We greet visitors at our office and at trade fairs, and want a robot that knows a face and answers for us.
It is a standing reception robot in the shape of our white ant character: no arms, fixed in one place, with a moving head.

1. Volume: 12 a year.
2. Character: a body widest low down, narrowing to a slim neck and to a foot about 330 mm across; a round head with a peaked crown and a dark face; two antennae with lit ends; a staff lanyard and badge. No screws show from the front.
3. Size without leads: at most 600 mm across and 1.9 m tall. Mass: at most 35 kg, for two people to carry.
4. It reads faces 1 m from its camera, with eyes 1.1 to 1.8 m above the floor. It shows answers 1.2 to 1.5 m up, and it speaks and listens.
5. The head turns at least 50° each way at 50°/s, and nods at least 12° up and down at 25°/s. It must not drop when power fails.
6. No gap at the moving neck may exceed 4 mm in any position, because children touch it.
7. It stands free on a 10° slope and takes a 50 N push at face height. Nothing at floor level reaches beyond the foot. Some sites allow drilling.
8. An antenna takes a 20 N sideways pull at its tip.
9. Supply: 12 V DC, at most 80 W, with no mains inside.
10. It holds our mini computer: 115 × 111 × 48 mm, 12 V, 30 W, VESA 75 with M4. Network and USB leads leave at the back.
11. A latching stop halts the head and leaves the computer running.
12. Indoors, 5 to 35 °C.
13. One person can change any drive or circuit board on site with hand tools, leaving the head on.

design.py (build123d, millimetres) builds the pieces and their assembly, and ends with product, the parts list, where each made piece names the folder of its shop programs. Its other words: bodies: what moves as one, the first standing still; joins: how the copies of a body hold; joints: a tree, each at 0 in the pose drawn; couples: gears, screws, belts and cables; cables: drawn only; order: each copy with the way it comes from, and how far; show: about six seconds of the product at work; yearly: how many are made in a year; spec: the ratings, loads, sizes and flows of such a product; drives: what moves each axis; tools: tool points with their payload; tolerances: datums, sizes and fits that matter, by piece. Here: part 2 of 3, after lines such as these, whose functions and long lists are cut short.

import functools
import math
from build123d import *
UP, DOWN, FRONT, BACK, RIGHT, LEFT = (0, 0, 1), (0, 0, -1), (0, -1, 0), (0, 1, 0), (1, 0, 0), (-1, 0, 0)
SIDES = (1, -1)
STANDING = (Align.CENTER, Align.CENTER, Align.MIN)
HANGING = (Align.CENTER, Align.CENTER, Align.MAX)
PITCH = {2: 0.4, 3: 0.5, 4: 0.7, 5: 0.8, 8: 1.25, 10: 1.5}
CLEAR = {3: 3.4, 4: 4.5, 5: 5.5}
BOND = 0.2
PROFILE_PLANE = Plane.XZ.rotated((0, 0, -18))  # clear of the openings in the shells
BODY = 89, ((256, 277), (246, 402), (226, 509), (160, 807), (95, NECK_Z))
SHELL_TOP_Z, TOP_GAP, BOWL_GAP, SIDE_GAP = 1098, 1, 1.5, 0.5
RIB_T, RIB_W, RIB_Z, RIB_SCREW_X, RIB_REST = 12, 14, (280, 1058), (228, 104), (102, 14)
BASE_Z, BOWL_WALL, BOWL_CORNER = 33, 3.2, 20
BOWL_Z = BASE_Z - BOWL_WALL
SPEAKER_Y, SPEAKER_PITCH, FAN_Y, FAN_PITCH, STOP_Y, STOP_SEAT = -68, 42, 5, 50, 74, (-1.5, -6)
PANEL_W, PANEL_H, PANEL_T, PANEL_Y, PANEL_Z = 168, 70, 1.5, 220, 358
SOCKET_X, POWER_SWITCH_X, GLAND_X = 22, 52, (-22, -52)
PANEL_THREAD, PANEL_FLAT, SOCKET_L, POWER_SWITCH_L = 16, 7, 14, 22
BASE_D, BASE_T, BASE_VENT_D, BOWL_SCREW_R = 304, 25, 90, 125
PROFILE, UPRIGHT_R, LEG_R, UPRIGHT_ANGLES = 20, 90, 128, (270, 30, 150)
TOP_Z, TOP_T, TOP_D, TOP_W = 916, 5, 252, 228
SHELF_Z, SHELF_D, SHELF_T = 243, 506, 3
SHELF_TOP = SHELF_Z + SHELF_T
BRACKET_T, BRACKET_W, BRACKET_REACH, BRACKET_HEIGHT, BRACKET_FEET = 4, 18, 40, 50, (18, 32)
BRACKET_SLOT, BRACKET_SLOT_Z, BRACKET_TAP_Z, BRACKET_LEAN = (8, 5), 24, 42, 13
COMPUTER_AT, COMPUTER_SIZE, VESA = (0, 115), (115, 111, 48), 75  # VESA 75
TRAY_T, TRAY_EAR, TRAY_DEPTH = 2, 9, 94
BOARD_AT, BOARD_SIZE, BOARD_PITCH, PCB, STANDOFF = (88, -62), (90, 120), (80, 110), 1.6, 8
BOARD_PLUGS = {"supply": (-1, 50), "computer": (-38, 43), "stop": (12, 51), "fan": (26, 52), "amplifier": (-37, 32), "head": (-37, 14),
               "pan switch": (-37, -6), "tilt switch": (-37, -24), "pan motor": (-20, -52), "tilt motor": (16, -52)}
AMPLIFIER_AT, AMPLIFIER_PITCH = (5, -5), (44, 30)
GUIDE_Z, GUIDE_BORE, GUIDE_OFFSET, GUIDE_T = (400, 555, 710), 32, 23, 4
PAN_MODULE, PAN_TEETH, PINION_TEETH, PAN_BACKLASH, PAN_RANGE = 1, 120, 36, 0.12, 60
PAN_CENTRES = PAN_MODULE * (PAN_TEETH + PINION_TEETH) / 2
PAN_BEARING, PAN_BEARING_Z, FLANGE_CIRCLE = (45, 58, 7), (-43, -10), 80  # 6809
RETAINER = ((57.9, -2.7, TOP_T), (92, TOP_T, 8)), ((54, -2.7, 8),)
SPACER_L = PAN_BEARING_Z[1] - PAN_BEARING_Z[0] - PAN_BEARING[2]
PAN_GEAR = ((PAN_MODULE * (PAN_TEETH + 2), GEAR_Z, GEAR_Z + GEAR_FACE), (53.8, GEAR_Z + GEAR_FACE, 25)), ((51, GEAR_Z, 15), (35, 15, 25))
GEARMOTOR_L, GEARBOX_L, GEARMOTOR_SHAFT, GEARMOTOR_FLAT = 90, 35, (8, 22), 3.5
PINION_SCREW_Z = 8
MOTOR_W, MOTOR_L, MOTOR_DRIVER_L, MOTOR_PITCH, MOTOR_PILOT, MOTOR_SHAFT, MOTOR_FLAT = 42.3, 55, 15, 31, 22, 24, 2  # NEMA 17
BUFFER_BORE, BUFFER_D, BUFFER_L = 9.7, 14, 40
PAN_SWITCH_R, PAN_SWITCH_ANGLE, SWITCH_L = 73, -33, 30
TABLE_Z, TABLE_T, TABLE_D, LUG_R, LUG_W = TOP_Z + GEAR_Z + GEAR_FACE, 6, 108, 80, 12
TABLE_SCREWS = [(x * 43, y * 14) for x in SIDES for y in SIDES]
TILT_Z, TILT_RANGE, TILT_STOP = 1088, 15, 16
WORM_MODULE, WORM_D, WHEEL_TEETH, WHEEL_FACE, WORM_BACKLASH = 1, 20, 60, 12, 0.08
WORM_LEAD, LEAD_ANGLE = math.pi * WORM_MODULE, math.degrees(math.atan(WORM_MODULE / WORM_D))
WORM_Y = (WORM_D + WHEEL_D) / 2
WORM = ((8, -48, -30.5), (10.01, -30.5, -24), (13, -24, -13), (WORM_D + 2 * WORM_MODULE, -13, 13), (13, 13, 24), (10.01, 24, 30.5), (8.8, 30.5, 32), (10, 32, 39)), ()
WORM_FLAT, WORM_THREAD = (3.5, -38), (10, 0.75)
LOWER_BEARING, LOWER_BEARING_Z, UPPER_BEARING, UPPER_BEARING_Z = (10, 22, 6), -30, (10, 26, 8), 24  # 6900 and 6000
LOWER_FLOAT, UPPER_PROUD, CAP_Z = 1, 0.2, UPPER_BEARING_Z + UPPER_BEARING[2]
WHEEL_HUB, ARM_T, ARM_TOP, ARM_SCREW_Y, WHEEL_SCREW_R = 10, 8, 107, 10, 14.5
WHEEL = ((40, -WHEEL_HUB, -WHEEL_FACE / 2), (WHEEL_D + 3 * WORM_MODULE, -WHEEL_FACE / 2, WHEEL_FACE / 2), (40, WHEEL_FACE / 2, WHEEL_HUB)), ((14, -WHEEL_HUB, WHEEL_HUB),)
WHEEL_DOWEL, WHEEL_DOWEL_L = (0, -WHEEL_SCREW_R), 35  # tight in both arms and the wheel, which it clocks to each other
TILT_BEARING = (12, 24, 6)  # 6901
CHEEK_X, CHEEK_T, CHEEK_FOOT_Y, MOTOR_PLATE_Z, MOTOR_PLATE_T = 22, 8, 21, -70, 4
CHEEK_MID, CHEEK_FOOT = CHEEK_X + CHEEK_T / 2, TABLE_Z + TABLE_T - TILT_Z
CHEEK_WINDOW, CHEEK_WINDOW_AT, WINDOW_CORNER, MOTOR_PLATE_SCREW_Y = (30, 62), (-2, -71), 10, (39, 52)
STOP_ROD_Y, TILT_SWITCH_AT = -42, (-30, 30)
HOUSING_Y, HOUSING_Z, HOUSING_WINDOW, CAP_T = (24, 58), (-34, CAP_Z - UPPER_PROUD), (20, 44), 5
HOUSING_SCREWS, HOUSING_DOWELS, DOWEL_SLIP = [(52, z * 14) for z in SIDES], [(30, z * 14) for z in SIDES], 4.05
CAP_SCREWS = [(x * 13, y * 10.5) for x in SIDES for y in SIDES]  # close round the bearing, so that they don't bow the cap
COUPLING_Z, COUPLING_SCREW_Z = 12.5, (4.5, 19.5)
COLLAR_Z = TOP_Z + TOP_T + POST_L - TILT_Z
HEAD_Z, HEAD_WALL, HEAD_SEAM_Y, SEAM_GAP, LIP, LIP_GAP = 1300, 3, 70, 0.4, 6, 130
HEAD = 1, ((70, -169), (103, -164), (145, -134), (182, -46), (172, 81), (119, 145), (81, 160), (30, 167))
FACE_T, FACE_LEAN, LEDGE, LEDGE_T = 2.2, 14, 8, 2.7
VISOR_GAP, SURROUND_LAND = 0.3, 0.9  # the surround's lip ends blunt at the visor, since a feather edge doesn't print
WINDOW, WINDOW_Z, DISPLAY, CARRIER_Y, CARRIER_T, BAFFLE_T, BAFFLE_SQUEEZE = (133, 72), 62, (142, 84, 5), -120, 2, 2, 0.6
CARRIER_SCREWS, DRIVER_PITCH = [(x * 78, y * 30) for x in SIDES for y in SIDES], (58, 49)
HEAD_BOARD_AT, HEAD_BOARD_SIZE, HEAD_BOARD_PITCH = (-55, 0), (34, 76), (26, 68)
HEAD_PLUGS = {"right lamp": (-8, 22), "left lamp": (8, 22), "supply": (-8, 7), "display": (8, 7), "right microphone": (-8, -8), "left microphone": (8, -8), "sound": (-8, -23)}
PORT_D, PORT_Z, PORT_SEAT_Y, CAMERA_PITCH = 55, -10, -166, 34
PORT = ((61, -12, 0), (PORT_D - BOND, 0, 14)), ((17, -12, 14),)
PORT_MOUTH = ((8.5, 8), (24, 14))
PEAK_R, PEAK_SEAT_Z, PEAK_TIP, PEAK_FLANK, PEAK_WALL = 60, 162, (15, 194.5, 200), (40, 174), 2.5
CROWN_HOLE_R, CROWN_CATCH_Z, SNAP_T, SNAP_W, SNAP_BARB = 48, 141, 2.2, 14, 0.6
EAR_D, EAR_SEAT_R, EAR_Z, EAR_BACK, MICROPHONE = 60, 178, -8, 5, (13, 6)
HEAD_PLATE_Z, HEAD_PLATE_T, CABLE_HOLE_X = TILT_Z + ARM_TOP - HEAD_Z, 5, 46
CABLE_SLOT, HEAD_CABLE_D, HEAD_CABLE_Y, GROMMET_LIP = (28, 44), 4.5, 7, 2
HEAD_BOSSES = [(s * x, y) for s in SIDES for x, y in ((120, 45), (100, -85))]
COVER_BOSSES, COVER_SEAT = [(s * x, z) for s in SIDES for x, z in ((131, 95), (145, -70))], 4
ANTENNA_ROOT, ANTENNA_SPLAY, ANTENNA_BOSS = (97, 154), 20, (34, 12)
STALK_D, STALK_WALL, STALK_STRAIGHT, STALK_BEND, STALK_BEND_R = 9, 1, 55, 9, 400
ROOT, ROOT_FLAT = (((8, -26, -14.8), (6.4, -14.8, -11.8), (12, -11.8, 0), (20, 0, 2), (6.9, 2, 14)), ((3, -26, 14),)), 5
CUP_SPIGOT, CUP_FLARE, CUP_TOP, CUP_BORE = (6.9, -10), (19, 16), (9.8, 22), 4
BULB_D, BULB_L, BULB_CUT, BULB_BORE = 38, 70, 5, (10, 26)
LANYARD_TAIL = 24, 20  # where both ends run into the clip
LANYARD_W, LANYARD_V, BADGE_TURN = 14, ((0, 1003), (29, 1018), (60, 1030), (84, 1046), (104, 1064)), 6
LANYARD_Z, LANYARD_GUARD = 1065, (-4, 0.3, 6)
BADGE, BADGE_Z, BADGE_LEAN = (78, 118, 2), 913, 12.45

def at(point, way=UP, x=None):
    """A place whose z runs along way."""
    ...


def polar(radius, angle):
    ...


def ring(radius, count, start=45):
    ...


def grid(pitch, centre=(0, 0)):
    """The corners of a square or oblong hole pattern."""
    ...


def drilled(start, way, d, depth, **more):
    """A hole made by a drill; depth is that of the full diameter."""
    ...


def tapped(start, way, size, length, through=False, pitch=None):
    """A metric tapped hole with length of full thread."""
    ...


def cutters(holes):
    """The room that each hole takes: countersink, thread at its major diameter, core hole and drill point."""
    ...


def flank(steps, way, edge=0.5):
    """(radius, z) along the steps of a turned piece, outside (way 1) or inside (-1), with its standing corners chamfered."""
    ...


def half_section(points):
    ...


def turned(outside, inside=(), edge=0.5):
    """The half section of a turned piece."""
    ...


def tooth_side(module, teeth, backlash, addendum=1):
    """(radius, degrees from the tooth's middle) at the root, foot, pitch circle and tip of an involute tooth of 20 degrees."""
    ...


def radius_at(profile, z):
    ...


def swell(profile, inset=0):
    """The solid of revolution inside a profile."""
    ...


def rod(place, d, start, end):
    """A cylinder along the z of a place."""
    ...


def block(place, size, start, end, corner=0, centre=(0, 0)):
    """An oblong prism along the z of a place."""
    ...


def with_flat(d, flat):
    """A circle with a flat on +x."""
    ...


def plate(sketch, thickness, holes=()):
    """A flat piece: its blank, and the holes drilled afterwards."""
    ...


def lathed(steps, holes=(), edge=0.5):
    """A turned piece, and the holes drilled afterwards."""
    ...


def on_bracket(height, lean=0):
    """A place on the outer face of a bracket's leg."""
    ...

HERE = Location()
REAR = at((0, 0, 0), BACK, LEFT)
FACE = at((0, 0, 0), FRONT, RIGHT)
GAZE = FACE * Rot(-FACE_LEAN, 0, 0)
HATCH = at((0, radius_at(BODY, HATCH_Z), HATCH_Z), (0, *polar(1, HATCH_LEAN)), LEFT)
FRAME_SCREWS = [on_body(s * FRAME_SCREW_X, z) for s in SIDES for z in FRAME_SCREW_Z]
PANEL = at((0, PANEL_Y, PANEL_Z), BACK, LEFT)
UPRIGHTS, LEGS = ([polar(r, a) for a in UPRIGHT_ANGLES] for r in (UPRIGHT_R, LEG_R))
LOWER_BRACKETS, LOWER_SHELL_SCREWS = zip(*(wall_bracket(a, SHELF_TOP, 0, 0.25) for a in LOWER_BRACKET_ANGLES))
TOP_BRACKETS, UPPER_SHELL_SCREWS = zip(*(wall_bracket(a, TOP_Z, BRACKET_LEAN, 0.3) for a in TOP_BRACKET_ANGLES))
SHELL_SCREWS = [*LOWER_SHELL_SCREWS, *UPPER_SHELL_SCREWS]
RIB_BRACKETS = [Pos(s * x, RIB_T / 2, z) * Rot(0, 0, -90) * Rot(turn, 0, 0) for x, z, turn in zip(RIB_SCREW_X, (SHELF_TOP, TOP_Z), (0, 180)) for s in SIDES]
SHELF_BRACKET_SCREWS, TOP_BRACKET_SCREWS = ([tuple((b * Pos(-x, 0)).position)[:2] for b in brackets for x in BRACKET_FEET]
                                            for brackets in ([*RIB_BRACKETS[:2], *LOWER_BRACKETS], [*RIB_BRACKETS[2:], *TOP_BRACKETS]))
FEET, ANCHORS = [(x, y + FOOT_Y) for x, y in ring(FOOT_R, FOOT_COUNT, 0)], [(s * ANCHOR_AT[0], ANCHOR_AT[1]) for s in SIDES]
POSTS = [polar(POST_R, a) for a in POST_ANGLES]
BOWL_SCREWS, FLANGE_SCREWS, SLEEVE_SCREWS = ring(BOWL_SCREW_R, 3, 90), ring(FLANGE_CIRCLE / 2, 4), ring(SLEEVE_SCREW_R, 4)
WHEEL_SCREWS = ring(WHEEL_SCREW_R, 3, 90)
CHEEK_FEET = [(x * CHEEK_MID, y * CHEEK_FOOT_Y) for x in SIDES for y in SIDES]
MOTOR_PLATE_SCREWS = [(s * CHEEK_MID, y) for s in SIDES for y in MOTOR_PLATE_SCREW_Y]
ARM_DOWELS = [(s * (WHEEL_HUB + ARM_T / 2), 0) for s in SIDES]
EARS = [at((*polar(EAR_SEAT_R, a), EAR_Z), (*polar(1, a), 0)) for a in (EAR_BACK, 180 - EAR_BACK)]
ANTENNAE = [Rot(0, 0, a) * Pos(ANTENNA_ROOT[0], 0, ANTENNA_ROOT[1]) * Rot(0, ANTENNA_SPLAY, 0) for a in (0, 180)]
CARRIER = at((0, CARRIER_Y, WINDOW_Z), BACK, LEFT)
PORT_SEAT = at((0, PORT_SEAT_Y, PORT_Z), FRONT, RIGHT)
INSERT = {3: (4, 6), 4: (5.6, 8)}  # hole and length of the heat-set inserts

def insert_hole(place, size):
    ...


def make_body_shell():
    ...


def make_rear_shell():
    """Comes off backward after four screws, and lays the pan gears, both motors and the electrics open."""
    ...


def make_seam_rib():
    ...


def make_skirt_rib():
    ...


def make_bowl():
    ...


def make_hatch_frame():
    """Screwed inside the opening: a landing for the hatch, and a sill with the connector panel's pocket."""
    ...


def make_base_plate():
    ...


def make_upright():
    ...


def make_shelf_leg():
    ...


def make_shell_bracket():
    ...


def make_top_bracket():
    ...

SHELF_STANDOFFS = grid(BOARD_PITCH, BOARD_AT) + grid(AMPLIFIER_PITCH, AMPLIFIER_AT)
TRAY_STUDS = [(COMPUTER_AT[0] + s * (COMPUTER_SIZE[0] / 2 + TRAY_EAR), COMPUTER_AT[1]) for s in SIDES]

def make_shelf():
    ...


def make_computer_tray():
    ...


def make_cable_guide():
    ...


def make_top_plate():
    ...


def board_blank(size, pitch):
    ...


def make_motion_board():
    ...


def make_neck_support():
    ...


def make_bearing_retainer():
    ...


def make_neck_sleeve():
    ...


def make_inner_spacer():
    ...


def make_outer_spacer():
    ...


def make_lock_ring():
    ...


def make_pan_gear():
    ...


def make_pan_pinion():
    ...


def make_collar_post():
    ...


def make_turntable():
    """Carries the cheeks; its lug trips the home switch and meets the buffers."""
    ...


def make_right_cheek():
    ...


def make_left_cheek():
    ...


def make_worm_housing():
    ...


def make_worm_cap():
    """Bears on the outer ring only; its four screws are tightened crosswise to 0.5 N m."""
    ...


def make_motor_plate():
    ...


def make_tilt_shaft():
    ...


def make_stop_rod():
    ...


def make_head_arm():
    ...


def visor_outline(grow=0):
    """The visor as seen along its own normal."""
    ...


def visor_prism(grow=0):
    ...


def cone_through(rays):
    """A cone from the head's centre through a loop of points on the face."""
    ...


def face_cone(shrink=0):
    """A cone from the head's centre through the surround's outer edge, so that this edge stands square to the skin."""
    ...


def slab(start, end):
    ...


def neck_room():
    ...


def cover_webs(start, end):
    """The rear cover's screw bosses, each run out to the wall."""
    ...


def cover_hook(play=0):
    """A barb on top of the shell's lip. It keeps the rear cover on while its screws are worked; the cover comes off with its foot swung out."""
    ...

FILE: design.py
def make_head_shell():
    seat = 2 * (FACE_T + BOND)
    seam = HEAD_SEAM_Y + LIP
    with BuildPart() as shell:
        add(swell(HEAD) & slab(-200, HEAD_SEAM_Y))
        # a lip round the seam, which ends square on each side of the neck, and a ledge round the face stay thicker than the wall
        add(swell(HEAD, HEAD_WALL + 0.3) & slab(HEAD_SEAM_Y - 1, seam))
        room = swell(HEAD, HEAD_WALL) & slab(-200, HEAD_SEAM_Y - 10)
        add(room - (face_cone(-LEDGE) - swell(HEAD, seat + LEDGE_T)), mode=Mode.SUBTRACT)
        add((swell(HEAD, HEAD_WALL + 2.5) & slab(HEAD_SEAM_Y - 11, seam + 1)).cut(*cover_webs(HEAD_SEAM_Y - 12, seam + 2)), mode=Mode.SUBTRACT)
        add(cover_hook())
        add(block(REAR, (LIP_GAP, 40), HEAD_SEAM_Y, seam + 1, centre=(0, HEAD[1][0][1])), mode=Mode.SUBTRACT)
        add(face_cone() - swell(HEAD, seat), mode=Mode.SUBTRACT)
        add([face_cone(LEDGE), neck_room()], mode=Mode.SUBTRACT)
        pads = [rod(HERE, 2 * PEAK_R + 4, PEAK_SEAT_Z - 3, 170), *(rod(p, EAR_D + 6, -3, 10) for p in EARS), *(rod(p, ANTENNA_BOSS[0], -ANTENNA_BOSS[1], 5) for p in ANTENNAE),
                *(rod(Pos(*p), 13, -170, HEAD_PLATE_Z) for p in HEAD_BOSSES), rod(HERE, 2 * (CROWN_HOLE_R + HEAD_WALL), CROWN_CATCH_Z, PEAK_SEAT_Z - 1)]
        add([pad & swell(HEAD, HEAD_WALL / 2) for pad in pads])
        add([rod(HERE, 2 * PEAK_R + 0.6, PEAK_SEAT_Z, 170), *(rod(p, EAR_D + 0.6, 0, 12) for p in EARS), *(rod(p, ROOT[0][3][0] + 0.6, 0, 5) for p in ANTENNAE)], mode=Mode.SUBTRACT)
        add([rod(HERE, 2 * CROWN_HOLE_R, CROWN_CATCH_Z - 1, 170), *(rod(p, 24, -5, 1) for p in EARS)], mode=Mode.SUBTRACT)
        for place in ANTENNAE:
            extrude(place * Pos(0, 0, 1) * with_flat(ROOT[0][2][0] + 0.3, ROOT_FLAT + 0.15), -ANTENNA_BOSS[1] - 2, mode=Mode.SUBTRACT)
        add([insert_hole(Pos(*p, HEAD_PLATE_Z), 4) for p in HEAD_BOSSES], mode=Mode.SUBTRACT)
        add([insert_hole(at((x, seam, z), BACK), 4) for x, z in COVER_BOSSES], mode=Mode.SUBTRACT)
    return shell.part


def make_rear_cover():
    seam = HEAD_SEAM_Y + LIP
    with BuildPart() as cover:
        add(swell(HEAD) & slab(HEAD_SEAM_Y + SEAM_GAP, 200))
        add(swell(HEAD, HEAD_WALL).cut(*cover_webs(seam, 200)), mode=Mode.SUBTRACT)
        add([neck_room(), cover_hook(0.2)], mode=Mode.SUBTRACT)
        add([rod(at((x, seam, z), BACK), d, start, 100) for x, z in COVER_BOSSES for d, start in ((CLEAR[4] + 0.3, -1), (8.4, COVER_SEAT))], mode=Mode.SUBTRACT)
        add([block(REAR, (70, 3), 100, 200, 1.4, (0, z)) for z in range(-80, -49, 10)], mode=Mode.SUBTRACT)  # vents
    return cover.part


def make_crown_peak():
    """Snaps in over the driver's way to the arm screws, and its three fingers are freed from inside."""
    # A piece of its own, since the head with its peak is too tall for the printer
    r, z, top = PEAK_TIP
    spigot, foot, barb, catch = CROWN_HOLE_R - 0.3, PEAK_SEAT_Z - 4, CROWN_HOLE_R + SNAP_BARB, CROWN_CATCH_Z
    with BuildPart() as finger:
        revolve(half_section([(spigot - 0.3, foot + 2), (spigot, foot - 1), (spigot, catch - 0.1), (barb, catch - 0.1), (barb, catch - 1), (spigot - 0.6, catch - 4.5),
                              (spigot - SNAP_T, catch - 4.5), (spigot - SNAP_T, catch), (spigot - PEAK_WALL - 1, foot), (spigot - PEAK_WALL - 1, foot + 1), (spigot - 1, foot + 4)]), Axis.Z, math.degrees(SNAP_W / spigot))
    with BuildPart() as peak:
        with BuildSketch(PROFILE_PLANE):
            with BuildLine():
                tip = TangentArc((0, top), (r, z), tangent=(1, 0))
                slope = TangentArc(tip @ 1, PEAK_FLANK, tangent=tip % 1)
                skirt = TangentArc(slope @ 1, (PEAK_R, PEAK_SEAT_Z + 2), tangent=slope % 1)
                Polyline(skirt @ 1, (PEAK_R, PEAK_SEAT_Z), (spigot, PEAK_SEAT_Z), (spigot, foot + 1), (spigot - 0.6, foot), (spigot - PEAK_WALL, foot),
                         (spigot - PEAK_WALL, PEAK_SEAT_Z + 4), (r - 2, z - PEAK_WALL), (0, top - 1.5 * PEAK_WALL), (0, top))
            make_face()
        revolve(axis=Axis.Z)
        with PolarLocations(0, 3, 90):
            add(finger.part)
    return peak.part


def make_ear_cap():
    r, pocket = EAR_D / 2, MICROPHONE[0] / 2
    with BuildPart() as cap:
        with BuildSketch(PROFILE_PLANE):
            with BuildLine():
                Polyline((0, 11), (0, MICROPHONE[1]), (pocket, MICROPHONE[1]), (pocket, 0), (pocket + 2.5, 0), (pocket + 2.5, 7.5), (r - 5, 5), (r - 5, 0), (r - 0.5, 0), (r, 0.5), (r, 7))
                TangentArc((0, 11), (r, 7), tangent=(1, 0))
            make_face()
        revolve(axis=Axis.Z)
        add([rod(Pos(*p), 3, 0, 12) for p in [(0, 0), *ring(4.2, 6, 0)]], mode=Mode.SUBTRACT)
    return cap.part


def make_face_mask():
    """The black ground behind the visor, with the display's hood and seat, and the camera's port."""
    front, seat = FACE_T + BOND, BAFFLE_SQUEEZE - BAFFLE_T - DISPLAY[2]
    with BuildPart() as mask:
        add(face_cone(0.4) & swell(HEAD, front))
        add(swell(HEAD, front + FACE_T), mode=Mode.SUBTRACT)
        stands = [block(CARRIER, (WINDOW[0] + 5, WINDOW[1] + 5), -80, seat - 1, 5), rod(PORT_SEAT, PORT[0][0][0], 0, 30), *(rod(CARRIER * Pos(*p), 10, -80, 0) for p in CARRIER_SCREWS)]
        for stand in stands:
            add(stand & swell(HEAD, front + 1))
        add(block(CARRIER, (DISPLAY[0] + 6, DISPLAY[1] + 6), seat - 3, -1, 3))
        add([block(CARRIER, WINDOW, -90, 0, 3), rod(PORT_SEAT, PORT_D, -1, 40)], mode=Mode.SUBTRACT)
        add(block(CARRIER, (DISPLAY[0] + 0.8, DISPLAY[1] + 0.8), seat, 1), mode=Mode.SUBTRACT)
        add([insert_hole(CARRIER * Pos(*p), 3) for p in CARRIER_SCREWS], mode=Mode.SUBTRACT)
    return mask.part


def make_visor_surround():
    """Its opening follows the visor's routed edge, and ends in a land that stands square to the skin."""
    opening, under = GAZE * visor_outline(VISOR_GAP).outer_wire(), swell(HEAD, SURROUND_LAND)
    lip = [min((hit for hit, _ in under.find_intersection_points(Axis(opening @ (k / 48), GAZE.z_axis.direction))), key=lambda p: p.Y) for k in range(48)]
    with BuildPart() as surround:
        add(face_cone(0.4) & swell(HEAD))
        add(swell(HEAD, FACE_T), mode=Mode.SUBTRACT)
        add(GAZE * visor_prism(VISOR_GAP), mode=Mode.SUBTRACT)
        add(cone_through(lip), mode=Mode.SUBTRACT)
    return surround.part


def make_visor():
    with BuildPart() as visor:
        add(visor_prism() & GAZE.inverse() * swell(HEAD))
        add(GAZE.inverse() * swell(HEAD, FACE_T), mode=Mode.SUBTRACT)
    return visor.part


def baffle_blank():
    with BuildSketch() as blank:
        RectangleRounded(*DISPLAY[:2], 1)
        RectangleRounded(WINDOW[0] + 1, WINDOW[1] + 1, 3, mode=Mode.SUBTRACT)
    return blank.sketch


def make_light_baffle():
    return plate(baffle_blank(), BAFFLE_T)


def carrier_blank():
    with BuildSketch() as blank:
        RectangleRounded(168, 88, 6)
        with Locations(*CARRIER_SCREWS):
            Circle(CLEAR[3] / 2 + 0.2, mode=Mode.SUBTRACT)
        with Locations((50, 0)):
            SlotOverall(34, 10, rotation=90, mode=Mode.SUBTRACT)
    return blank.sketch


CARRIER_STANDOFFS = grid(DRIVER_PITCH) + grid(HEAD_BOARD_PITCH, HEAD_BOARD_AT)
CARRIER_HOLES = [drilled((*p, CARRIER_T), DOWN, 4.2, CARRIER_T + 1) for p in CARRIER_STANDOFFS]


def make_optics_carrier():
    return plate(carrier_blank(), CARRIER_T, CARRIER_HOLES)


def make_head_board():
    return plate(board_blank(HEAD_BOARD_SIZE, HEAD_BOARD_PITCH), PCB)


PORT_HOLES = [tapped((*p, PORT[0][0][1]), UP, 2, 5.5) for p in grid(CAMERA_PITCH)]
PORT_BORE = [*flank(PORT[1], -1)[:2], *PORT_MOUTH]


def make_camera_surround():
    with BuildPart() as surround:
        revolve(half_section(flank(PORT[0], 1) + PORT_BORE[::-1]), Axis.Z)
        add(cutters(PORT_HOLES), mode=Mode.SUBTRACT)
    return surround.part


# ==== Antennae

def stalk_path():
    with BuildLine(Plane.XZ) as path:
        lower = Line((0, 0), (0, STALK_STRAIGHT))
        bend = JernArc(lower @ 1, (0, 1), STALK_BEND_R, -STALK_BEND)
        PolarLine(bend @ 1, STALK_STRAIGHT, 90 - STALK_BEND)
    return path.wire()


STALK_FOOT = Pos(0, 0, ROOT[0][-1][1])
STALK_TIP = STALK_FOOT * Pos(stalk_path() @ 1) * Rot(0, STALK_BEND, 0)
CUP_SKIN = [*flank(((CUP_SPIGOT[0], CUP_SPIGOT[1], 0),), 1)[:2], (CUP_SPIGOT[0] / 2, 0), (STALK_D / 2, 0), (STALK_D / 2 + 0.6, 5), (CUP_FLARE[0] / 2, CUP_FLARE[1] - 0.5),
            (CUP_FLARE[0] / 2, CUP_FLARE[1]), (CUP_TOP[0] / 2, CUP_FLARE[1]), *flank(((CUP_TOP[0], CUP_FLARE[1], CUP_TOP[1]),), 1)[2:]]


def make_antenna_stalk():
    with BuildPart() as stalk:
        with BuildSketch():
            Circle(STALK_D / 2)
            Circle(STALK_D / 2 - STALK_WALL, mode=Mode.SUBTRACT)
        sweep(path=stalk_path())
    return stalk.part


def make_antenna_root():
    d, start, end = ROOT[0][2]
    with BuildPart() as root:
        revolve(turned(*ROOT, 0.3), Axis.Z)
        add(block(HERE, (2, d), start, end, centre=(ROOT_FLAT + 1, 0)), mode=Mode.SUBTRACT)
    return root.part


def make_antenna_cup():
    with BuildPart() as cup:
        revolve(half_section([*CUP_SKIN, (CUP_BORE / 2, CUP_TOP[1]), (CUP_BORE / 2, CUP_SPIGOT[1])]), Axis.Z)
    return cup.part


def make_antenna_bulb():
    with BuildPart() as bulb:
        with BuildSketch(PROFILE_PLANE):
            with Locations((0, BULB_L / 2 - BULB_CUT)):
                Ellipse(BULB_D / 2, BULB_L / 2)
            Rectangle(BULB_D, BULB_L, align=(Align.MIN, Align.MIN), mode=Mode.INTERSECT)
        revolve(axis=Axis.Z)
        add(rod(HERE, BULB_BORE[0], 0, BULB_BORE[1]), mode=Mode.SUBTRACT)
    return bulb.part


# ==== Standard parts

HEADS = {"cap": {2: (3.8, 2, 1.5), 3: (5.5, 3, 2.5), 4: (7, 4, 3), 5: (8.5, 5, 4)}, "button": {3: (5.7, 1.65, 2), 4: (7.6, 2.2, 2.5), 5: (9.5, 2.75, 3)},
         "flanged": {4: (9.4, 2.2, 2.5)}, "sunk": {4: (9, 0, 2.5)}}


@functools.cache
def make_screw(kind, size, length):
    head, high, key = HEADS[kind][size]
    r, rim = size / 2, head / 2
    crown = {"cap": [(r, 0), (rim, 0), (rim, 0.9 * high), (0.9 * rim, high)],
             "button": [(r, 0), (rim, 0), (rim, 0.15 * high), (0.9 * rim, 0.4 * high), (0.45 * rim, high)],
             "flanged": [(r, 0), (rim, 0), (rim, 0.35 * high), (0.78 * rim, 0.35 * high), (0.6 * rim, 0.8 * high), (0.4 * rim, high)],
             "sunk": [(r, r - rim), (rim, 0)]}[kind]
    with BuildPart() as screw:
        revolve(half_section([(0, -length), (0.76 * r, -length), (r, 0.12 * size - length), *crown, (0, high)]), Axis.Z)
        with BuildSketch(Plane.XY.offset(high)):
            RegularPolygon(key / 2, 6, major_radius=False)
        extrude(amount=-0.55 * (high or size), mode=Mode.SUBTRACT)
    return screw.part


@functools.cache
def make_nut(size, flats, high):
    with BuildPart() as nut:
        with BuildSketch():
            RegularPolygon(flats / 2, 6, major_radius=False)
            Circle(size / 2, mode=Mode.SUBTRACT)
        extrude(amount=high)
    return nut.part


@functools.cache
def make_bush(bore, outside, start, end):
    """Washers, inserts, studs, standoffs, buffers and microphones."""
    with BuildPart() as bush:
        add(rod(HERE, outside, start, end))
        if bore:
            add(rod(HERE, bore, start, end), mode=Mode.SUBTRACT)
    return bush.part


def make_insert(size):
    return make_bush(size, INSERT[size][0], -INSERT[size][1], 0)


def make_stud_insert():
    with BuildPart() as stud:
        add([rod(HERE, INSERT[4][0], -INSERT[4][1], 0), rod(HERE, 4, 0, 8)])
    return stud.part


def make_set_screw():
    with BuildPart() as screw:
        revolve(half_section([(0, -5), (1.15, -5), (1.5, -4.65), (1.5, 0), (0, 0)]), Axis.Z)
        with BuildSketch():
            RegularPolygon(0.75, 6, major_radius=False)
        extrude(amount=-2, mode=Mode.SUBTRACT)
    return screw.part


def make_dowel(length):
    return lathed((((4.01, 0, length),), ()), edge=0.4)


@functools.cache
def make_bearing(sizes, land, outer):
    """One ring of a shielded ball bearing; land is the inner ring's outside diameter."""
    # The row of balls, which runs in the inner ring's groove, and the shields are drawn as one with the outer ring
    bore, outside, width = (sizes[0] / 2, sizes[1] / 2, sizes[2])
    shield = outside - (outside - bore) * 0.28
    with BuildPart() as race:
        if outer:
            revolve(half_section([(land / 2 + 0.1, 0.3), (shield, 0.3), (shield, 0), (outside - 0.3, 0), (outside, 0.3), (outside, width - 0.3), (outside - 0.3, width),
                                  (shield, width), (shield, width - 0.3), (land / 2 + 0.1, width - 0.3)]), Axis.Z)
            with Locations((0, 0, width / 2)):
                Torus(land / 2 + 0.6, 1.2)
        else:
            revolve(turned(((land, 0, width),), ((2 * bore, 0, width),), 0.3), Axis.Z)
            with Locations((0, 0, width / 2)):
                Torus(land / 2 + 0.6, 1.27, mode=Mode.SUBTRACT)
    return race.part


def make_slot_nut():
    """For the 6 mm slot; z = 0 is the profile's face."""
    half = [(2.9, -0.5), (2.9, -1.8), (5, -1.8), (5, -3.4), (3.2, -5.2)]
    with BuildPart() as nut:
        extrude(half_section([*half, *((-x, z) for x, z in half[::-1])]), 5, both=True)
        add(rod(HERE, 5, -6, 0), mode=Mode.SUBTRACT)
    return nut.part


def grommet_blank(hole, thickness):
    """Rubber that fills an oblong hole in a plate, with a lip on each face."""
    lipped = [side + 2 * GROMMET_LIP for side in hole]
    return [block(HERE, hole, 0, thickness, WINDOW_CORNER), *(block(HERE, lipped, z, z + 1.5, WINDOW_CORNER + GROMMET_LIP) for z in (-1.5, thickness))]


def make_edge_strip():
    with BuildPart() as strip:
        add(grommet_blank(CHEEK_WINDOW, CHEEK_T))
        add(block(HERE, [side - 3 for side in CHEEK_WINDOW], -2, CHEEK_T + 2, WINDOW_CORNER - 1.5), mode=Mode.SUBTRACT)
    return strip.part


def make_head_grommet():
    # Slit to each hole, so that it takes cables with their plugs on; the slits are left out
    with BuildPart() as grommet:
        add(grommet_blank(CABLE_SLOT, HEAD_PLATE_T))
        add([rod(Pos(0, s * HEAD_CABLE_Y), HEAD_CABLE_D, -2, HEAD_PLATE_T + 2) for s in SIDES], mode=Mode.SUBTRACT)
    return grommet.part


def make_foot():
    with BuildPart() as foot:
        revolve(half_section([(0, 0), (15, 0), (16, 1), (16, 7), (8, 13), (5, 13), (5, 65), (4, 66), (0, 66)]), Axis.Z)
        add(Pos(0, 0, 13) * make_nut(10, 14, 7))
    return foot.part


def make_gland():
    with BuildPart() as gland:
        revolve(half_section([(3.5, -8), (6, -8), (6, 5.5), (8.4, 5.5), (8.4, 16), (6, 22), (3.5, 22)]), Axis.Z)
        add(make_nut(12, 15, 3.5))
    return gland.part


# ==== Bought units

def motor_case(length, seams):
    """A NEMA 17 case with the encoder and driver in its end cap."""
    with BuildPart() as case:
        Box(MOTOR_W, MOTOR_W, length, align=HANGING)
        chamfer(case.edges().filter_by(Axis.Z), 4)
        Cylinder(MOTOR_PILOT / 2, 2, align=STANDING)
        add(block(HERE, (16, 6), 1 - length, 9 - length, centre=(0, -MOTOR_W / 2 - 2)))
        add([rod(HERE, 70, -z - 0.5, -z) - rod(HERE, MOTOR_W - 1, -z - 1, 1 - z) for z in seams], mode=Mode.SUBTRACT)
        add([rod(Pos(*p), 3, -5, 0) for p in grid(MOTOR_PITCH)], mode=Mode.SUBTRACT)
    return case.part


def make_gearmotor_case():
    with BuildPart() as case:
        add(motor_case(GEARMOTOR_L, (GEARBOX_L, GEARMOTOR_L - MOTOR_DRIVER_L)))
        add([rod(HERE, 26, -22, -12), rod(HERE, GEARMOTOR_SHAFT[0] + 0.1, -12, 2)], mode=Mode.SUBTRACT)
    return case.part


def make_gearmotor_output():
    d, length = GEARMOTOR_SHAFT
    with BuildPart() as output:
        add([rod(HERE, 25.6, -21.9, -12.1), rod(HERE, d, -13, length)])
        add(block(HERE, (2, d), 4, length, centre=(GEARMOTOR_FLAT + 1, 0)), mode=Mode.SUBTRACT)
    return output.part


def make_motor_stator():
    with BuildPart() as stator:
        add(motor_case(MOTOR_L, (MOTOR_L - MOTOR_DRIVER_L,)))
        add([rod(HERE, 26, -32, -8), rod(HERE, 5.1, -38, 2)], mode=Mode.SUBTRACT)
    return stator.part


def make_motor_rotor():
    with BuildPart() as rotor:
        add([rod(HERE, 25.6, -31.9, -8.1), rod(HERE, 5, -37, MOTOR_SHAFT)])
        add(block(HERE, (2, 5), 4, MOTOR_SHAFT, centre=(MOTOR_FLAT + 1, 0)), mode=Mode.SUBTRACT)
    return rotor.part


def make_worm():
    """One start, right-handed, of a stock worm set whose maker finishes the shaft's ends; its lead angle holds the head without a brake."""
    root, reach, slope = WORM_D / 2 - 1.25 * WORM_MODULE, 2.25 * WORM_MODULE + 0.3, math.tan(math.radians(20))
    floor = (WORM_LEAD + WORM_BACKLASH) / 4 - 1.25 * WORM_MODULE * slope
    gap = half_section([(root, -floor), (root + reach, -floor - reach * slope), (root + reach, floor + reach * slope), (root, floor)])
    turn = Solid.sweep(gap.face(), Wire([Edge.make_helix(WORM_LEAD, WORM_LEAD, WORM_D / 2)]), is_frenet=True)
    with BuildPart() as worm:
        revolve(turned(*WORM), Axis.Z)
        for k in range(-6, 5):
            add(Pos(0, 0, (k + 0.5) * WORM_LEAD) * turn, mode=Mode.SUBTRACT)
        add(block(HERE, (2, 8), WORM[0][0][1], WORM_FLAT[1], centre=(-WORM_FLAT[0] - 1, 0)), mode=Mode.SUBTRACT)
    return worm.part


def make_worm_wheel():
    """The set's throated wheel, whose teeth wrap the worm; its maker bores the hub, taps it for the screws and reams it for the dowel."""
    side = tooth_side(WORM_MODULE, WHEEL_TEETH, WORM_BACKLASH / 2, 1.6)
    upper, lower = ([polar(r, s * (180 / WHEEL_TEETH - a)) for r, a in side] for s in SIDES)
    with BuildSketch() as gap:
        with BuildLine():
            Polyline(upper[1], upper[0], lower[0], lower[1])
            for points in (upper, lower):
                ThreePointArc(*points[1:])
            Line(upper[-1], lower[-1])
        make_face()
    hob = Axis((WORM_Y + 6, 0, 0), BACK)
    cut = Rot(-LEAD_ANGLE, 0, 0) * Solid.revolve(gap.sketch.face().rotate(hob, -40), 80, hob)
    with BuildPart() as wheel:
        revolve(turned(*WHEEL), Axis.Z)
        Torus(WORM_Y, WORM_D / 2 - WORM_MODULE, mode=Mode.SUBTRACT)
        add([Rot(0, 0, 360 * k / WHEEL_TEETH) * cut for k in range(WHEEL_TEETH)], mode=Mode.SUBTRACT)
        add([rod(Pos(*p), 4, -WHEEL_HUB, WHEEL_HUB) for p in (*WHEEL_SCREWS, WHEEL_DOWEL)], mode=Mode.SUBTRACT)
    return wheel.part


def make_coupling():
    with BuildPart() as coupling:
        revolve(turned(((19, 0, 9), (17, 9, 16), (19, 16, 25)), ((5, 0, 12.5), (8, 12.5, 25))), Axis.Z)
        add([rod(at((0, 0, z), RIGHT), 3, 0, 10) for z in COUPLING_SCREW_Z], mode=Mode.SUBTRACT)
    return coupling.part


def make_home_switch():
    return lathed((((5, -SWITCH_L - 3, -SWITCH_L), (8, -SWITCH_L, 0)), ()))


COMPUTER_PORTS = {"supply": (-46, 14), "video": (-26, 14), "camera": (-6, 14), "board": (14, 14), "microphones": (32, 14), "sound": (46, 14)}
SIDE_PORTS, SIDE_PORT_Z = (10, 35), 27


def make_computer():
    with BuildPart() as computer:
        add(block(HERE, COMPUTER_SIZE[:2], 0, COMPUTER_SIZE[2], 8))
        add([block(HERE, (3, 96), COMPUTER_SIZE[2] - 5, COMPUTER_SIZE[2], centre=(x, 0)) for x in range(-48, 49, 8)], mode=Mode.SUBTRACT)
        add([block(FACE, (10, 8), COMPUTER_SIZE[1] / 2 - 2, 70, centre=p) for p in COMPUTER_PORTS.values()], mode=Mode.SUBTRACT)
        add([block(at((0, y, SIDE_PORT_Z), RIGHT, BACK), (14, 10), COMPUTER_SIZE[0] / 2 - 2, 70) for y in SIDE_PORTS], mode=Mode.SUBTRACT)
        add([rod(Pos(*p), 4, 0, 8) for p in grid(VESA)], mode=Mode.SUBTRACT)
    return computer.part


def make_module(pitch):
    """A bought board with its chip and two rows of sockets."""
    with BuildPart() as module:
        add(block(HERE, (pitch[0] + 8, pitch[1] + 8), 0, PCB, 3))
        add([block(HERE, (14, 12), PCB, PCB + 4), *(block(HERE, (pitch[0] - 12, 7), PCB, PCB + 7, centre=(0, s * (pitch[1] / 2 - 1))) for s in SIDES)])
        add([rod(Pos(*p), 3.2, 0, PCB) for p in grid(pitch)], mode=Mode.SUBTRACT)
    return module.part


def panel_part(length, front, tabs=(4.8, 4.8)):
    """A threaded body with a flat, two tabs behind it and the outline of its front."""
    with BuildPart() as body:
        extrude(with_flat(PANEL_THREAD, PANEL_FLAT), -length)
        revolve(half_section([(0, 0), *front]), Axis.Z)
        add([block(HERE, (0.8, wide), -length - 7, -length, centre=(s * 4, 0)) for s, wide in zip(SIDES, tabs)])
    return body.part

def make_supply_socket():
    """Takes the locking plug of the sealed 12 V adapter, which lies outside and is left out. Its minus tab is too wide for the plus lead."""
    return panel_part(SOCKET_L, [(10, 0), (10, 2), (7.5, 2), (7.5, 9), (5.5, 9), (5.5, 1), (1.25, 1), (1.25, 8), (0, 8)], tabs=(4.8, 6.3))


def make_power_switch():
    # The button latches in, but is drawn as one with its body
    return panel_part(POWER_SWITCH_L, [(9, 0), (9, 1.2), (8, 2), (6, 2), (6, 3.5), (0, 4)])


def make_speaker():
    with BuildPart() as speaker:
        add(block(HERE, (53, 53), 0, 3, 5))
        revolve(half_section([(0, 3), (24, 3), (15, 14), (17, 14), (17, 26), (0, 26)]), Axis.Z)
        revolve(half_section([(0, 0), (22, 0), (7, 9), (0, 6)]), Axis.Z, mode=Mode.SUBTRACT)
        add([rod(Pos(*p), CLEAR[3], 0, 3) for p in grid(SPEAKER_PITCH)], mode=Mode.SUBTRACT)
    return speaker.part


def make_fan():
    # The impeller turns, but is drawn as one with its frame
    with BuildPart() as fan:
        add(block(HERE, (60, 60), 0, 15, 4))
        add([rod(HERE, 57, 0, 15), *(rod(Pos(*p), CLEAR[3], 0, 15) for p in grid(FAN_PITCH))], mode=Mode.SUBTRACT)
        add([rod(HERE, 24, 1, 15), block(HERE, (59, 3), 13, 15), block(HERE, (3, 59), 13, 15)])
        add([block(Rot(0, 0, 360 * k / 7) * Pos(18.5, 0, 6.5) * Rot(35, 0, 0), (17, 12), -0.5, 0.5) for k in range(7)])
    return fan.part


def make_stop_button():
    # The mushroom latches in, but is drawn as one with its contact block
    with BuildPart() as button:
        revolve(half_section([(0, -38), (10, -38), (10, -14), (11, -14), (11, 0), (15, 0), (15, 6), (9, 6), (9, 12), (17, 12), (17, 18), (12, 22), (0, 23)]), Axis.Z)
    return button.part


def make_display():
    with BuildPart() as display:
        Box(*DISPLAY, align=HANGING)
    return display.part


def make_camera():
    """38 x 38 board with an M12 lens; z = 0 is the board's front."""
    with BuildPart() as camera:
        add([block(HERE, (38, 38), -PCB, 0, 2), block(HERE, (10, 5), -PCB - 5, -PCB, centre=(0, -12))])
        revolve(half_section([(0, 0), (8, 0), (8, 10), (6, 10), (6, 15), (7, 15), (7, 21), (5, 21), (5, 20), (0, 21)]), Axis.Z)
        add([rod(Pos(*p), 2.3, -PCB, 0) for p in grid(CAMERA_PITCH)], mode=Mode.SUBTRACT)
    return camera.part


def make_lamp():
    with BuildPart() as lamp:
        revolve(half_section([(0, 0), (2.9, 0), (2.9, 1), (2.5, 1), (2.5, 6.1), (1.8, 7.9), (0, 8.6)]), Axis.Z)
        add([block(HERE, (0.5, 0.5), -4, 0, centre=(s * 1.25, 0)) for s in SIDES])
    return lamp.part


def make_plug(wide, thick, long):
    """A moulded plug; its lead leaves at z = 0."""
    with BuildPart() as plug:
        add([rod(HERE, 0.7 * thick, 0, 0.2 * long), block(HERE, (wide, thick), 0.2 * long, 0.75 * long, 2), block(HERE, (0.7 * wide, 0.6 * thick), 0.75 * long, long)])
    return plug.part


def make_lanyard():
    """Webbing wound once round the neck, and hanging in a V."""
    upper, lower = ([(x, z + s * LANYARD_W * 0.58) for x, z in LANYARD_V] for s in SIDES)
    with BuildSketch() as vee:
        with BuildLine():
            Spline(*upper)
            Spline(*lower)
            Line(upper[0], lower[0])
            Line(upper[-1], lower[-1])
        make_face()
        mirror(about=Plane.YZ)
        with Locations((0, LANYARD_V[0][1] - LANYARD_TAIL[1] / 4)):
            Rectangle(*LANYARD_TAIL)
    with BuildPart() as lanyard:
        add(block(HERE, (300, 300), LANYARD_Z - LANYARD_W, LANYARD_Z))
        add(FACE * Solid.extrude(vee.sketch.face(), (0, 0, 150)) & block(HERE, (300, 400), 900, LANYARD_Z - 1))
        add(swell(BODY, -1.1), mode=Mode.INTERSECT)
        add(swell(BODY, -0.03), mode=Mode.SUBTRACT)
    return lanyard.part


def make_lanyard_guard():
    """Half a hooked ring, bonded to each shell; the webbing tucks under it and can't ride up to the head's rim."""
    low, seat, high = (LANYARD_Z + z for z in LANYARD_GUARD)
    section = ((1.6, low), (3.2, low), (3.2, LANYARD_Z + 2), (1, high), (BOND, high), (BOND, seat), (1.6, seat))
    with BuildPart() as guard:
        revolve(half_section([(radius_at(BODY, z) + proud, z) for proud, z in section]), Axis.Z)
        add(block(HERE, (300, 150), low - 1, high + 1, centre=(0, -75 - SIDE_GAP / 2)), mode=Mode.INTERSECT)
    return guard.part


BADGE_PLACE = Rot(0, 0, BADGE_TURN) * at((0, -radius_at(BODY, BADGE_Z) - 1.2, BADGE_Z), (0, *polar(1, 180 - BADGE_LEAN)), RIGHT)


def make_badge():
    with BuildPart() as badge:
        add(block(HERE, BADGE[:2], 0, BADGE[2], 5))
    return badge.part


def make_badge_clip():
    top = BADGE[1] / 2
    with BuildPart() as clip:
        add([block(HERE, (26, 26), 0.4, 5, 2, (0, top + 13)), block(HERE, (17, 14), BADGE[2], 4, 3, (0, top - 3))])
    return clip.part


# ==== Where the pieces stand

TOP = Pos(0, 0, TOP_Z)
TILT = Pos(0, 0, TILT_Z)
HEAD_AT = Pos(0, 0, HEAD_Z)
ACROSS = TILT * at((0, 0, 0), RIGHT, BACK)
WORM_AT = TILT * Pos(0, WORM_Y)
PAN_MOTOR = TOP * Pos(0, PAN_CENTRES)
PINION_AT = PAN_MOTOR * Rot(0, 0, 180 / PINION_TEETH)
TILT_MOTOR = WORM_AT * Pos(0, 0, MOTOR_PLATE_Z - MOTOR_PLATE_T)
TILT_ROTOR = TILT_MOTOR * Rot(0, 0, 90)
COUPLING = TILT_ROTOR * Pos(0, 0, COUPLING_Z)
PAN_SWITCH = Pos(*polar(PAN_SWITCH_R, PAN_SWITCH_ANGLE), TABLE_Z - 1)
TILT_SWITCH = ACROSS * Pos(*TILT_SWITCH_AT, WHEEL_HUB + ARM_T + 1) * Rot(0, 180, 0)
RIBS = [Rot(0, 0, a) * FACE * Pos(0, 0, -RIB_T / 2) for a in (0, 180)]
RIB_SEATS = [b * on_bracket(BRACKET_SLOT_Z) * Rot(0, 180, 0) for b in RIB_BRACKETS]
GUIDES = [Pos(0, PROFILE / 2 - UPRIGHT_R, z) for z in GUIDE_Z]
SLOT_SCREWS = [g * REAR for g in GUIDES]
MODULE_Z, TRAY_TOP = SHELF_Z + STANDOFF, SHELF_TOP + TRAY_T
DRIVER = HEAD_AT * CARRIER * Pos(0, 0, STANDOFF)
HEAD_BOARD = DRIVER * Pos(*HEAD_BOARD_AT)
CAMERA = HEAD_AT * PORT_SEAT * Pos(0, 0, PORT[0][0][1])
STOP = HATCH * Pos(0, STOP_Y)
LOOSE_PLUGS = [at((-330, 280, 425), (-1, 0, 0.2), BACK), at((-294, 280, 156), (-1, 0, 0.4), BACK)]
FLIP = Rot(0, 180, 0)


def cap(size, length):
    return make_screw("cap", size, length)


def button(size, length):
    return make_screw("button", size, length)


def flanged():
    return make_screw("flanged", 4, 12)


def copies_of(piece, places):
    return [place * piece for place in places]


def spots(points, z, way=UP, frame=HERE):
    return [frame * at((*p, z), way) for p in points]


def both_sides(points, x):
    """Places on the left and right of the yoke, facing out; points are (y, z) from the tilt axis."""
    return [TILT * at((s * x, y, z), (s, 0, 0)) for s in SIDES for y, z in points]


# ==== Lists for the shop

def of(piece, *numbers):
    """Names of copies: of("Foot", 6) gives all six, of("Foot", 2, 3) the second to the third."""
    first, last = numbers if len(numbers) == 2 else (1, *numbers)
    return [f"{piece}-{k}" for k in range(first, last + 1)]


def one(*pieces):
    return [f"{piece}-1" for piece in pieces]


def put(copies, way=None, travel=30, **more):
    step = {"put": [copies] if isinstance(copies, str) else copies, **more}
    return {**step, "from": list(way), "travel": travel} if way else step


def group(name, *steps):
    return {"group": name, "steps": list(steps)}


def bearing(name, k):
    return [f"{name} bearing outer ring-{k}", f"{name} bearing inner ring-{k}"]


def out(place, sign=1):
    """The way that a place's z points."""
    return tuple(place.z_axis.direction * sign)


def point(place, x=0, y=0, z=0):
    return tuple((place * Pos(x, y, z)).position)


def made(folder, material, finish, **more):
    return {"folder": folder, "material": material, "finish": finish, **more}


def unit(name, finish, material, grams, *threads, **more):
    return {"bought": name, "finish": finish, "material": material, "grams": grams, **({"threads": list(threads)} if threads else {}), **more}


def thread(male, d, start, end, pitch=None, x=0, y=0):
    return {"male": male, "d": d, "pitch": pitch or PITCH[d], "from": [x, y, start], "to": [x, y, end]}


def taps(points, d, start, end):
    return [thread(False, d, start, end, x=x, y=y) for x, y in points]


def cable(d, finish, *legs):
    """A cable through the points of its legs, each (body, points)."""
    stations = [(body, Vector(p)) for body, points in legs for p in points]
    runs = [(b - a).normalized() for (_, a), (_, b) in zip(stations, stations[1:])]
    ways = [runs[0], *((a + b).normalized() for a, b in zip(runs, runs[1:])), runs[-1]]
    return {"d": d, "finish": finish, "through": [[body, [round(v, 2) for v in p], [round(v, 3) for v in way]] for (body, p), way in zip(stations, ways)]}


def board_plug(name, rise=25):
    x, y = BOARD_PLUGS[name]
    return [(BOARD_AT[0] + x, BOARD_AT[1] + y, MODULE_Z + PCB + z) for z in (1, rise)]


def head_plug(name, rise=25):
    return inward(HEAD_BOARD, *HEAD_PLUGS[name], PCB + 1, rise)


def computer_port(name):
    x, z = COMPUTER_PORTS[name]
    y = COMPUTER_AT[1] - COMPUTER_SIZE[1] / 2
    return [(x, y + 2, TRAY_TOP + z), (x, y - 12, TRAY_TOP + z + 1), (x, y - 34, TRAY_TOP + z + 16), (x, y - 45, TRAY_TOP + z + 42)]


def side_port(k):
    return [(COMPUTER_SIZE[0] / 2 + x, COMPUTER_AT[1] + SIDE_PORTS[k], TRAY_TOP + SIDE_PORT_Z) for x in (-2, 12)]


def lane(k):
    """One of eight places round the harness, or its middle."""
    return (0, 0) if k is None else polar(10, 45 * k)


def riser(k):
    x, y = lane(k)
    return [(x, y + GUIDE_OFFSET + PROFILE / 2 - UPRIGHT_R, z) for z in (GUIDE_Z[0] - 40, GUIDE_Z[0], GUIDE_Z[1] - 16, GUIDE_Z[2] - 30, GUIDE_Z[2])]


def sleeve_run(k):
    """The harness bows out under the sleeve, which gives it slack for the pan."""
    x, y = lane(k)
    return [(x, y + 14, TOP_Z - 135), *((x, y, z) for z in (TOP_Z - 85, TOP_Z - 55, TOP_Z, TABLE_Z + 4))]


def to_head(start, k, side, way, end):
    """Up the frame, through the sleeve and a cheek's window, and in a bow past the tilt axis to a grommet in the head."""
    x, y = side * CABLE_HOLE_X, way * HEAD_CABLE_Y
    window = (side * CHEEK_MID, CHEEK_WINDOW_AT[0] + 0.8 * y, TILT_Z + CHEEK_WINDOW_AT[1])
    return cable(HEAD_CABLE_D, "black rubber", ("base", start + riser(k)), ("yoke", [*sleeve_run(k), window, (x, y, TILT_Z - 36)]),
                 ("head", [(x + side * 14, y, TILT_Z + 10), *((x, y, TILT_Z + ARM_TOP + z) for z in (-22, -2, 8, 24)), *end]))


def inward(place, x, y, *depths):
    return [point(place, x, y, z) for z in depths]


def lamp_lead(k, plug, *via):
    root = HEAD_AT * ANTENNAE[k]
    stalk = [point(root * STALK_FOOT, *(stalk_path() @ (n / 6))) for n in range(1, 6)]
    return cable(2, "black rubber", ("head", [*head_plug(plug), *via, *inward(root, 0, 0, -48, ROOT[1][0][1], 0), *stalk, *inward(root * STALK_TIP, 0, 0, 0, CUP_TOP[1] - 4)]))


def service_loop(x):
    """Slack that lets the hatch be taken off before its leads are unplugged."""
    return [(x, 0, 470), (x, -5, 590), (x, 30, 640), (x, 66, 595), (x, 72, 500)]


def socket_tab(side):
    return inward(PANEL, SOCKET_X + 4 * side, 0, PANEL_T - SOCKET_L - 7, -SOCKET_L - 22)


def switch_tab(side):
    return inward(PANEL, POWER_SWITCH_X + 4 * side, 0, PANEL_T - POWER_SWITCH_L - 7, -POWER_SWITCH_L - 20)


if __name__ == "__main__":
    assembly = Compound(children=[
        Pos(0, 0, BASE_Z) * make_base_plate(),  # Base plate
        *copies_of(make_foot(), spots(FEET, 0)),  # Foot
        *copies_of(make_nut(10, 16, 8.4), spots(FEET, BASE_Z, DOWN)),  # Foot nut
        HERE * make_bowl(),  # Bowl
        *copies_of(make_bush(5.3, 10, 0, 1), spots(BOWL_SCREWS, BOWL_Z - 1)),  # Bowl washer
        *copies_of(cap(5, 12), spots(BOWL_SCREWS, BOWL_Z - 1, DOWN)),  # Bowl screw
        *copies_of(make_upright(), [Rot(0, 0, a) * Pos(UPRIGHT_R, 0, BASE_Z + BASE_T) for a in UPRIGHT_ANGLES]),  # Upright
        *copies_of(make_shelf_leg(), [Rot(0, 0, a) * Pos(LEG_R, 0, BASE_Z + BASE_T) for a in UPRIGHT_ANGLES]),  # Shelf leg
        *copies_of(cap(5, 40), spots(UPRIGHTS + LEGS, BASE_Z, DOWN)),  # Base screw
        *copies_of(make_slot_nut(), SLOT_SCREWS),  # Slot nut
        *copies_of(make_cable_guide(), GUIDES),  # Cable guide
        *copies_of(make_bush(5.3, 10, 0, 1), [p * Pos(0, 0, GUIDE_T) for p in SLOT_SCREWS]),  # Slot washer
        *copies_of(button(5, 10), [p * Pos(0, 0, GUIDE_T + 1) for p in SLOT_SCREWS]),  # Slot screw
        Pos(0, 0, SHELF_Z) * make_shelf(),  # Shelf
        *copies_of(button(5, 16), spots(LEGS, SHELF_TOP)),  # Shelf screw
        *copies_of(make_shell_bracket(), [*RIB_BRACKETS[:2], *LOWER_BRACKETS, *RIB_BRACKETS[2:]]),  # Shell bracket
        *copies_of(make_top_bracket(), TOP_BRACKETS),  # Top bracket
        *copies_of(cap(4, 10), spots(SHELF_BRACKET_SCREWS, SHELF_Z, DOWN) + spots(TOP_BRACKET_SCREWS, TOP_Z + TOP_T)),  # Bracket screw
        *copies_of(make_bush(3, 4.2, 0, STANDOFF), spots(SHELF_STANDOFFS, SHELF_Z) + spots(CARRIER_STANDOFFS, 0, frame=HEAD_AT * CARRIER)),  # Standoff
        *copies_of(make_bush(0, 4, 0, 12), spots(TRAY_STUDS, SHELF_Z)),  # Tray stud
        *copies_of(make_nut(4, 7, 5), spots(TRAY_STUDS, TRAY_TOP)),  # Tray nut
        Pos(*COMPUTER_AT, SHELF_TOP) * make_computer_tray(),  # Computer tray
        Pos(*COMPUTER_AT, TRAY_TOP) * make_computer(),  # Computer
        *copies_of(cap(4, 8), spots(grid(VESA, COMPUTER_AT), SHELF_TOP, DOWN)),  # Computer screw
        Pos(*BOARD_AT, MODULE_Z) * make_motion_board(),  # Motion board
        Pos(*AMPLIFIER_AT, MODULE_Z) * make_module(AMPLIFIER_PITCH),  # Amplifier
        *copies_of(cap(3, 6), spots(SHELF_STANDOFFS, MODULE_Z + PCB) + spots(CARRIER_STANDOFFS, PCB, frame=DRIVER)),  # Board screw
        TOP * make_top_plate(),  # Top plate
        *copies_of(button(5, 16), spots(UPRIGHTS, TOP_Z + TOP_T)),  # Top screw
        TOP * make_neck_support(),  # Neck support
        *copies_of(make_bearing(PAN_BEARING, 51.2, True), [TOP * Pos(0, 0, z) for z in PAN_BEARING_Z]),  # Pan bearing outer ring
        *copies_of(make_bearing(PAN_BEARING, 51.2, False), [TOP * Pos(0, 0, z) for z in PAN_BEARING_Z]),  # Pan bearing inner ring
        TOP * make_bearing_retainer(),  # Bearing retainer
        *copies_of(button(5, 16), spots(FLANGE_SCREWS, RETAINER[0][-1][2], frame=TOP)),  # Flange screw
        TOP * make_neck_sleeve(),  # Neck sleeve
        TOP * Pos(0, 0, PAN_BEARING_Z[1] - SPACER_L) * make_inner_spacer(),  # Inner spacer
        TOP * Pos(0, 0, PAN_BEARING_Z[1] - SPACER_L) * make_outer_spacer(),  # Outer spacer
        TOP * make_lock_ring(),  # Lock ring, thread lock
        TOP * make_pan_gear(),  # Pan gear
        *copies_of(cap(4, 20), spots(SLEEVE_SCREWS, PAN_GEAR[0][-1][2], frame=TOP)),  # Gear screw
        PAN_MOTOR * make_gearmotor_case(),  # Gearmotor case
        PINION_AT * make_gearmotor_output(),  # Gearmotor output
        TILT_MOTOR * make_motor_stator(),  # Motor stator
        TILT_ROTOR * make_motor_rotor(),  # Motor rotor
        *copies_of(cap(3, 8), spots(grid(MOTOR_PITCH), TOP_T, frame=PAN_MOTOR) + spots(grid(MOTOR_PITCH), MOTOR_PLATE_T, frame=TILT_MOTOR)),  # Motor screw
        PINION_AT * make_pan_pinion(),  # Pan pinion
        *copies_of(make_set_screw(), [p * at((flat + 5, 0, z), RIGHT) for p, flat, z in ((PINION_AT, GEARMOTOR_FLAT, PINION_SCREW_Z), (COUPLING, MOTOR_FLAT, COUPLING_SCREW_Z[0]),
                                                                                         (COUPLING, WORM_FLAT[0], COUPLING_SCREW_Z[1]))]),  # Set screw, thread lock
        *copies_of(make_collar_post(), spots(POSTS, TOP_Z + TOP_T)),  # Collar post
        *copies_of(cap(4, 12), spots(POSTS, TOP_Z, DOWN)),  # Post screw, thread lock
        *copies_of(make_stud_insert(), spots(POSTS, COLLAR_Z, DOWN, TILT)),  # Collar stud
        *copies_of(make_bush(BUFFER_BORE, BUFFER_D, 0, BUFFER_L), spots(POSTS[:2], TOP_Z + TOP_T) + [ACROSS * Pos(STOP_ROD_Y, 0, -BUFFER_L / 2)]),  # Stop buffer
        *copies_of(make_home_switch(), [PAN_SWITCH, TILT_SWITCH]),  # Home switch
        *copies_of(make_nut(8, 13, 4), [*(Pos(*polar(PAN_SWITCH_R, PAN_SWITCH_ANGLE), z) for z in (TOP_Z + TOP_T, TOP_Z - 4)), ACROSS * Pos(*TILT_SWITCH_AT, CHEEK_X + CHEEK_T)]),  # Switch nut
        Pos(0, 0, TABLE_Z) * make_turntable(),  # Turntable
        *copies_of(cap(4, 12), spots(TABLE_SCREWS, TABLE_Z + TABLE_T)),  # Turntable screw
        *copies_of(make_screw("sunk", 4, 16), spots(CHEEK_FEET, TABLE_Z + 0.2, DOWN)),  # Cheek screw
        ACROSS * Pos(0, 0, CHEEK_X) * make_right_cheek(),  # Right cheek
        ACROSS * Pos(0, 0, -CHEEK_X) * make_left_cheek(),  # Left cheek
        *copies_of(make_edge_strip(), [ACROSS * Pos(*CHEEK_WINDOW_AT, x) for x in (CHEEK_X, -CHEEK_X - CHEEK_T)]),  # Edge strip
        *copies_of(make_bearing(TILT_BEARING, 15.8, True), both_sides([(0, 0)], CHEEK_X)),  # Tilt bearing outer ring
        *copies_of(make_bearing(TILT_BEARING, 15.8, False), both_sides([(0, 0)], CHEEK_X)),  # Tilt bearing inner ring
        ACROSS * Pos(STOP_ROD_Y, 0, -CHEEK_X) * make_stop_rod(),  # Stop rod
        WORM_AT * make_worm_housing(),  # Worm housing
        *copies_of(cap(4, 16), both_sides([*HOUSING_SCREWS, (STOP_ROD_Y, 0)], CHEEK_X + CHEEK_T)),  # Yoke screw
        *copies_of(make_dowel(16), both_sides(HOUSING_DOWELS, CHEEK_X + CHEEK_T - 16) + spots(ARM_DOWELS, ARM_TOP + HEAD_PLATE_T - 16, frame=TILT)),  # Dowel
        WORM_AT * Pos(0, 0, LOWER_BEARING_Z) * make_bearing(LOWER_BEARING, 13.8, True),  # Lower worm bearing outer ring
        WORM_AT * Pos(0, 0, LOWER_BEARING_Z) * make_bearing(LOWER_BEARING, 13.8, False),  # Lower worm bearing inner ring
        WORM_AT * Pos(0, 0, UPPER_BEARING_Z) * make_bearing(UPPER_BEARING, 15.1, True),  # Upper worm bearing outer ring
        WORM_AT * Pos(0, 0, UPPER_BEARING_Z) * make_bearing(UPPER_BEARING, 15.1, False),  # Upper worm bearing inner ring
        WORM_AT * Rot(0, 0, -90) * make_worm(),  # Worm
        WORM_AT * Pos(0, 0, CAP_Z) * make_nut(WORM_THREAD[0], 16, 5),  # Worm nut, thread lock
        WORM_AT * Pos(0, 0, CAP_Z) * make_worm_cap(),  # Worm cap
        *copies_of(cap(3, 10), spots(CAP_SCREWS, CAP_Z + CAP_T, frame=WORM_AT)),  # Cap screw, thread lock
        COUPLING * make_coupling(),  # Coupling
        TILT * Pos(0, 0, MOTOR_PLATE_Z - MOTOR_PLATE_T) * make_motor_plate(),  # Motor plate
        *copies_of(cap(3, 10), spots(MOTOR_PLATE_SCREWS, MOTOR_PLATE_Z - MOTOR_PLATE_T, DOWN, TILT)),  # Motor plate screw
        ACROSS * make_tilt_shaft(),  # Tilt shaft
        ACROSS * make_worm_wheel(),  # Worm wheel
        *copies_of(make_head_arm(), [ACROSS * Pos(0, 0, x) for x in (WHEEL_HUB, -WHEEL_HUB - ARM_T)]),  # Head arm
        ACROSS * Pos(*WHEEL_DOWEL, -WHEEL_DOWEL_L / 2) * make_dowel(WHEEL_DOWEL_L),  # Wheel dowel
        *copies_of(button(4, 16), both_sides(WHEEL_SCREWS, WHEEL_HUB + ARM_T)),  # Wheel screw
        HERE * make_body_shell(),  # Body shell
        *copies_of(make_seam_rib(), RIBS),  # Seam rib
        Pos(0, 0, RIB_Z[0]) * make_skirt_rib(),  # Skirt rib
        *copies_of(flanged(), [p * Pos(0, 0, BRACKET_T) for p in RIB_SEATS]),  # Rib screw
        HERE * make_rear_shell(),  # Rear shell
        *copies_of(flanged(), SHELL_SCREWS),  # Shell screw
        HERE * make_hatch_frame(),  # Hatch frame
        *copies_of(flanged(), FRAME_SCREWS),  # Frame screw
